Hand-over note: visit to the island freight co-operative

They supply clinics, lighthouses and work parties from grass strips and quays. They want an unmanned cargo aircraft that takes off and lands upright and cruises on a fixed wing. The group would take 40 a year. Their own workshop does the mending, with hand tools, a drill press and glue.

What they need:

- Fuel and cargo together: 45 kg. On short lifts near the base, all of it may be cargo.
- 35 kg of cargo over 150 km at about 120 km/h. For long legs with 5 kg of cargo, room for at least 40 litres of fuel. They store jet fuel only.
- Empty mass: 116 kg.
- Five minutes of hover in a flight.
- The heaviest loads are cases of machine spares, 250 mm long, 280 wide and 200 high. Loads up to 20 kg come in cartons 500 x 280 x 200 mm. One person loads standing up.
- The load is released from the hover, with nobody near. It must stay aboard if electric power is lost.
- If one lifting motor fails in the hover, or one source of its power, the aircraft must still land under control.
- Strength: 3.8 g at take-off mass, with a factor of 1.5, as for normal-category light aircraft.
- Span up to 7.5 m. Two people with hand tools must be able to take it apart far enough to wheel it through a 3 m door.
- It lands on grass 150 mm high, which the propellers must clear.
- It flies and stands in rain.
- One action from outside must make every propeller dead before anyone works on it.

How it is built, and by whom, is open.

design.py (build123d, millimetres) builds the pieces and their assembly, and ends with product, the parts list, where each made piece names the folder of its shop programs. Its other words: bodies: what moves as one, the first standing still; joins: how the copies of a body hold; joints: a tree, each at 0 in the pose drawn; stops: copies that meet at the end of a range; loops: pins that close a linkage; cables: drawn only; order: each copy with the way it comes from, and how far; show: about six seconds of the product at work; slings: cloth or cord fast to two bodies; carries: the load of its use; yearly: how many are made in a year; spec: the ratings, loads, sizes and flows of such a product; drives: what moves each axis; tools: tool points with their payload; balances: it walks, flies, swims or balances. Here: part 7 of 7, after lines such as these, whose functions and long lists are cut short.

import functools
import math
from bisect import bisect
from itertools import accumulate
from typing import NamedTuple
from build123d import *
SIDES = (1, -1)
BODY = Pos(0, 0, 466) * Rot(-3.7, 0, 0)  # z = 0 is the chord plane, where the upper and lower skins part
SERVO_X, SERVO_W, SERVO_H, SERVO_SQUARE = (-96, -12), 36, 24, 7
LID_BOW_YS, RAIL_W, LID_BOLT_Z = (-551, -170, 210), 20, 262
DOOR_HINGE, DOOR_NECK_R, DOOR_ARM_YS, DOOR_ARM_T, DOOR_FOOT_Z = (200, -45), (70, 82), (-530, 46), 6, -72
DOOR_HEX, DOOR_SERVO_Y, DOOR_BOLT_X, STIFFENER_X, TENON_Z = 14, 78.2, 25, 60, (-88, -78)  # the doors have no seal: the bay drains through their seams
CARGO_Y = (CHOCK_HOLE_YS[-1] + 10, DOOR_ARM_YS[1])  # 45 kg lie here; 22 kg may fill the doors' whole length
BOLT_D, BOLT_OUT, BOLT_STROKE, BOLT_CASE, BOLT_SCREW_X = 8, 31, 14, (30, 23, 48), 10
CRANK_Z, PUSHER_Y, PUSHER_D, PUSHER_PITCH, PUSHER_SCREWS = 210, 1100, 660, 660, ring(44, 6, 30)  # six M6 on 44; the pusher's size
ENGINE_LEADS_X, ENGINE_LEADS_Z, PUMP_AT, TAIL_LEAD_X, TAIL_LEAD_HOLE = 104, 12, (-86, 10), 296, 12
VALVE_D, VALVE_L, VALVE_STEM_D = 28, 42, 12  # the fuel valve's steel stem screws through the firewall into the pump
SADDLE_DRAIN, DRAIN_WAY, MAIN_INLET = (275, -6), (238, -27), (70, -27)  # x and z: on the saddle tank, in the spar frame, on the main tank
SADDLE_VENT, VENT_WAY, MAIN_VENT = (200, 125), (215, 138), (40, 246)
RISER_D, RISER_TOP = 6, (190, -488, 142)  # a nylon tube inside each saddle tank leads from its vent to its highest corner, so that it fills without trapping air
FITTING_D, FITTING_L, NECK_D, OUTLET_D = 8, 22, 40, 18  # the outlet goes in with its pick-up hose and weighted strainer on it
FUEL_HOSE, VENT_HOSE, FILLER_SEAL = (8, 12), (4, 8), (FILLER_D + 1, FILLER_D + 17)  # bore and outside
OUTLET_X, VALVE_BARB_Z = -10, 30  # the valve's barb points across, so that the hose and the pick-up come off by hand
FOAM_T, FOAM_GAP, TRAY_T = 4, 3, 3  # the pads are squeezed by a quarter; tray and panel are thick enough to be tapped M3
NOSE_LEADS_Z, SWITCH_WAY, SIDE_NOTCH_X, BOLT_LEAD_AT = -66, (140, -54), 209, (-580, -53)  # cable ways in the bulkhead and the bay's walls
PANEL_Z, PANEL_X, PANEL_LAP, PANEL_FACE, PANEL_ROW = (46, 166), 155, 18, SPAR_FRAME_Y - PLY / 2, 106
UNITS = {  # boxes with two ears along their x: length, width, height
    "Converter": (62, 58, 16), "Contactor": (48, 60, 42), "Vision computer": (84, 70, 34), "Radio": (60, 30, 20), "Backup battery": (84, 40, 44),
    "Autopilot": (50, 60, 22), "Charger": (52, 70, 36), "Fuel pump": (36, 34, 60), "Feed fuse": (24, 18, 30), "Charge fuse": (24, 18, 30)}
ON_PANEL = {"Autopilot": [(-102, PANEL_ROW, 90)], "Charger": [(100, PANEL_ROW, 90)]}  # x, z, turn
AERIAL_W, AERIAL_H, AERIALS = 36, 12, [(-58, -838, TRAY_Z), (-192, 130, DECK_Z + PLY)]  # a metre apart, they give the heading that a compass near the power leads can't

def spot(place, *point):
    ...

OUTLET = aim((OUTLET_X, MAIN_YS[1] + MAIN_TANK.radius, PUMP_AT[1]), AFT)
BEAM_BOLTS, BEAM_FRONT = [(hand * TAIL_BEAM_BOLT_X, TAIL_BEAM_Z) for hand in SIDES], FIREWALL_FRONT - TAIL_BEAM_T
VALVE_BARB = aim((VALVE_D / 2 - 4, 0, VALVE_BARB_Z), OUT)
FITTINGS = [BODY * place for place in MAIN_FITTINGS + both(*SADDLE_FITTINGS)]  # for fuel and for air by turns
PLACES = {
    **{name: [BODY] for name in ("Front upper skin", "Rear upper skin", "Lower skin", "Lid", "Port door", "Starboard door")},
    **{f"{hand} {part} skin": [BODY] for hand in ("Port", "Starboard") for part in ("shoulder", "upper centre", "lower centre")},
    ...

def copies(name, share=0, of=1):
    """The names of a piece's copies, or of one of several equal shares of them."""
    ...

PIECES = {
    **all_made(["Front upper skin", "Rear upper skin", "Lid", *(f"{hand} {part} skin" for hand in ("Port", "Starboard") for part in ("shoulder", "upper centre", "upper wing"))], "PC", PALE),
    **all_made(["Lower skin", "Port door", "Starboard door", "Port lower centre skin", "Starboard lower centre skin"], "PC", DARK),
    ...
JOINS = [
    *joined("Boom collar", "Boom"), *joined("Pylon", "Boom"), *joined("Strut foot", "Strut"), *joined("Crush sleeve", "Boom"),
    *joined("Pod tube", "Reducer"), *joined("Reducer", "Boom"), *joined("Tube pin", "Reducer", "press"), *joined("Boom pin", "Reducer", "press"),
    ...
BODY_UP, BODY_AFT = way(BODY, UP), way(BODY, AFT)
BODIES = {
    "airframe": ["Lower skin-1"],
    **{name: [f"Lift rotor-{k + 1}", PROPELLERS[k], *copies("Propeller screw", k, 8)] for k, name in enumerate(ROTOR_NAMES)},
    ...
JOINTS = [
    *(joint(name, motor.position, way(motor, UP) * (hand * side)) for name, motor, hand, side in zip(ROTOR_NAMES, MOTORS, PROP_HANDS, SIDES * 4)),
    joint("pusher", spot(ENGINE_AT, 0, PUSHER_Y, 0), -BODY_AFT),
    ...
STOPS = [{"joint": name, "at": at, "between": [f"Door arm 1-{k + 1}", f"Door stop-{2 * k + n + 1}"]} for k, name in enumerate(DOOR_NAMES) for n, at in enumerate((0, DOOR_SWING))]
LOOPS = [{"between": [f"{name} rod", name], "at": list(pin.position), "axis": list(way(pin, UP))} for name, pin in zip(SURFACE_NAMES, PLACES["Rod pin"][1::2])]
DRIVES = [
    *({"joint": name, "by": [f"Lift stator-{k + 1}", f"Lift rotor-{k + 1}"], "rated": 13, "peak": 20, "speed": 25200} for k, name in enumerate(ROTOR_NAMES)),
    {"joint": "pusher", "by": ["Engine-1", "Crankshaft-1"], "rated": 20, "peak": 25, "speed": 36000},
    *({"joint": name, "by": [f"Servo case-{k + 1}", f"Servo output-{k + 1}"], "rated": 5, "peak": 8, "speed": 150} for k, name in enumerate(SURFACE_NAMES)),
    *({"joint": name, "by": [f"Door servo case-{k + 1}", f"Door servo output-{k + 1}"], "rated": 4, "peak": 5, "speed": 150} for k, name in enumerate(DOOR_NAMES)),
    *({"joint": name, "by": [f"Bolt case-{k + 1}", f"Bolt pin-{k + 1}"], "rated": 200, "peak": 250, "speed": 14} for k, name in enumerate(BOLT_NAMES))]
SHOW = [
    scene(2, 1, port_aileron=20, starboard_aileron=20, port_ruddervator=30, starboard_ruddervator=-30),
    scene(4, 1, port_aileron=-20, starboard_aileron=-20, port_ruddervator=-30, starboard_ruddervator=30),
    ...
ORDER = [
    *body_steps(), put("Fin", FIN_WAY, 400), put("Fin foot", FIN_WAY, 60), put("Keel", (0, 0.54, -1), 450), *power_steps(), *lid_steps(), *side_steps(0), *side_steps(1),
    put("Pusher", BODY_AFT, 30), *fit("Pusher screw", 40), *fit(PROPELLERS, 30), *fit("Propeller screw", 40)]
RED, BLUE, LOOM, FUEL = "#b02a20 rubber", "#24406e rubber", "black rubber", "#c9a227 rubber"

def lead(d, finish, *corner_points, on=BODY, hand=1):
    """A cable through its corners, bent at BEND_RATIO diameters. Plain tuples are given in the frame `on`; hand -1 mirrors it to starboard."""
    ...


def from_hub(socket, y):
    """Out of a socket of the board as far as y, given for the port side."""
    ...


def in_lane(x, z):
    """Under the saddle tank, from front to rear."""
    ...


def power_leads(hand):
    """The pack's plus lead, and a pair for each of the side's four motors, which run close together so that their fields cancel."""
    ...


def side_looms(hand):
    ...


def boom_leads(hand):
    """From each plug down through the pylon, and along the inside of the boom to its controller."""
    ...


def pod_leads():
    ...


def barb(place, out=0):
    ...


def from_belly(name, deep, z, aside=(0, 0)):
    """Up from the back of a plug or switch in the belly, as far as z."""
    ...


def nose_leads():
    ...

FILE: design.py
def middle_leads():
    z, (charger, _, _), (aerial_x, aerial_y, deck) = DOOR_HINGE[1], ON_PANEL["Charger"][0], AERIALS[1]
    face, end = PANEL_FACE - TRAY_T, charger + UNITS["Charger"][1] / 2
    return [
        lead(7, LOOM, (end, 204, 94), (227, 191, 108), (224, 149, -11), (245, 81, -61), *in_lane(231, -58)[::-1], (236, -556, -44), (220, -625, -6), (204, -690, 3), (175, -733, 66), (73, -734, 70)),
        lead(5, LOOM, *from_hub("nose", 178), (125, 178, 120), (236, 176, 111), (238, 130, -11), (240, 70, -61), *in_lane(231, -58)[::-1], (226, -561, -46), (222, -626, -2), (204, -690, 3), (175, -747, 67), (78, -748, 70), hand=-1),
        lead(4, RED, *from_hub("arming plug", 171), (129, 175, 111), (228, 167, 100), (241, 123, -10), (257, 75, -54), *in_lane(239, -45)[::-1], (232, -542, -55), (221, -578, -53), (120, *BOLT_LEAD_AT), *((-x, y, up) for x, y, up in from_belly("Arming plug", 20, -70)[::-1]), hand=-1),
        lead(5, LOOM, *from_hub("doors", 185), (204, 185, 106), (211, 201, 21), (212, 200, z), (212, DOOR_SERVO_Y - SERVO_X[0], z)),
        *(lead(4, LOOM, (DOOR_HINGE[0] - SERVO_W / 2, 105, z), (DOOR_BOLT_X + BOLT_CASE[0] / 2, 105, z), hand=hand) for hand in SIDES),
        lead(4, LOOM, (DOOR_HINGE[0] + SERVO_W / 2, 120, z), (234, 120, -50), (228, 60, -62), *in_lane(215, -60)[::-1], (220, -545, -62), (218, -580, -53), (DOOR_BOLT_X + BOLT_CASE[0] / 2, *BOLT_LEAD_AT)),
        *(lead(4, LOOM, *((hand * (DOOR_BOLT_X - BOLT_CASE[0] / 2), y, z) for hand in SIDES)) for y in (105, BOLT_LEAD_AT[0])),
        lead(4, LOOM, *from_hub("lid bolt", 171), (124, 174, 121), (196, 173, 123), (190, 252, 114), (149, 275, 170), (60, 276, 224), (2, 276, 227), (0, 276, LID_BOLT_Z - BOLT_CASE[1] / 2)),
        lead(5, BLUE, *from_hub("autopilot", 186), (90, 186, PANEL_ROW), (90, face - UNITS["Autopilot"][2], PANEL_ROW), hand=-1),
        lead(3, BLUE, (aerial_x, aerial_y, deck), (aerial_x, aerial_y, 108), (-185, 194, 108), (-155, 212, 108), (-132, 212, 108)),
        lead(4, BLUE, *((-x, y, up) for x, y, up in from_hub("charger", 170)), (59, 169, 71), (69, 180, 97), (76, face - UNITS["Charger"][2], 84))]

def engine_leads():
    x, z = ENGINE_LEADS_X, ENGINE_LEADS_Z
    inlet, breather, _, _, drain, vent, *_ = FITTINGS
    (drain_x, drain_z), (vent_x, vent_z), outlet, valve = DRAIN_WAY, VENT_WAY, BODY * OUTLET, PLACES["Fuel valve"][0]
    return [
        lead(9, "#d06a1c rubber", (ON_PANEL["Charger"][0][0] + UNITS["Charger"][1] / 2, 200, 116), (202, 199, 110), (202, 299, 119), (236, 340, 34), (227, 439, 15), (169, 620, 10), (x, 715, z - 4), (x, 805, z - 4), (x, 812, CRANK_Z), (65, 812, CRANK_Z)),
        lead(6, LOOM, *from_hub("engine", 171), (124, 170, 97), (195, 174, 97), (199, 297, 95), (243, 335, 25), (245, 440, 11), (184, 620, 11), (x + 4, 725, z + 5), (x + 4, 792, z + 5), (x + 8, 792, 255), (60, 975, 266), (32, 975, 266)),
        *(lead(2.5, colour, (-32, 975 + k, 266 + k), (-60, 975 + k, 266 + k), (-100, 792 + k, 240 + k), (-100, 792 + k, PUMP_AT[1] + 17)) for colour, k in ((RED, 0), (LOOM, 4))),
        lead(3, LOOM, (PUMP_AT[0], 730, PUMP_AT[1] + VALVE_D / 2), (PUMP_AT[0], 730, 40), (60, 730, 40), (x - 10, 722, z + 6), (x - 4, 786, z + 6), (x + 8, 784, 262), (60, 968, 274), (32, 968, 274)),
        *(lead(FUEL_HOSE[1], FUEL, barb(drain), barb(drain, 40), (drain_x, 190, drain_z), (238, 256, -29), (160, 258, -53), barb(inlet, 39), barb(inlet), hand=hand) for hand in SIDES),
        *(lead(VENT_HOSE[1], FUEL, barb(vent), barb(vent, 40), (vent_x, 205, vent_z), (vent_x, 262, vent_z), (135, 262, 236), barb(breather, 28), barb(breather), hand=hand) for hand in SIDES),
        *(lead(RISER_D, "white plastic", spot(vent, 0, 0, -FITTING_L), spot(vent, 0, 0, -60), RISER_TOP, hand=hand) for hand in SIDES),  # the risers, inside the saddle tanks
        lead(FUEL_HOSE[1], FUEL, spot(outlet, 0, 0, -FITTING_L), spot(outlet, 0, 0, -60), (OUTLET_X, 400, -38)),  # the pick-up, inside the tank
        lead(FUEL_HOSE[1], FUEL, barb(outlet), (OUTLET_X, BEAM_FRONT - VALVE_BARB_Z, PUMP_AT[1]), barb(valve * VALVE_BARB)),
        lead(VENT_HOSE[1], FUEL, (PUMP_AT[0], 815, PUMP_AT[1] + 17), (PUMP_AT[0], 815, CRANK_Z), (PUMP_AT[0], 925, CRANK_Z), (-50, 925, CRANK_Z))]


CABLES = [*(cable for hand in SIDES for route in (power_leads, side_looms, boom_leads) for cable in route(hand)), *pod_leads(), *nose_leads(), *middle_leads(), *engine_leads()]

CARGO_LOADS = [{"on": stiffener, "newtons": 840, "way": list(-BODY_UP), "at": list(spot(BODY, hand * STIFFENER_X, sum(CARGO_Y) / 2, DOOR_FOOT_Z))} for stiffener, hand in zip(copies("Door stiffener"), SIDES)]  # 45 kg at 3.8 g

product = {
    "name": "Hybrid VTOL cargo aircraft",
    "yearly": 40,
    "pieces": PIECES,
    "bodies": BODIES,
    "joins": JOINS,
    "joints": JOINTS,
    "stops": STOPS,
    "loops": LOOPS,
    "drives": DRIVES,
    "tools": [{"on": "Rear sill-1", "at": list(spot(BODY, 0, sum(CARGO_Y) / 2, 0)), "payload_kg": 45}],  # the locked doors pass the cargo's weight through their bolts and hinges to the sills
    "carries": [{"on": ["Port door-1", "Starboard door-1"], "newtons": 440}],
    "balances": True,
    "slings": [[strap, "airframe", "lid"] for strap in copies("Lid strap")],
    "cables": CABLES,
    "order": ORDER,
    "show": SHOW,
    "spec": {"size": [6710, None, None], "grams": 116000, "volts": 89, "loads": CARGO_LOADS},
}
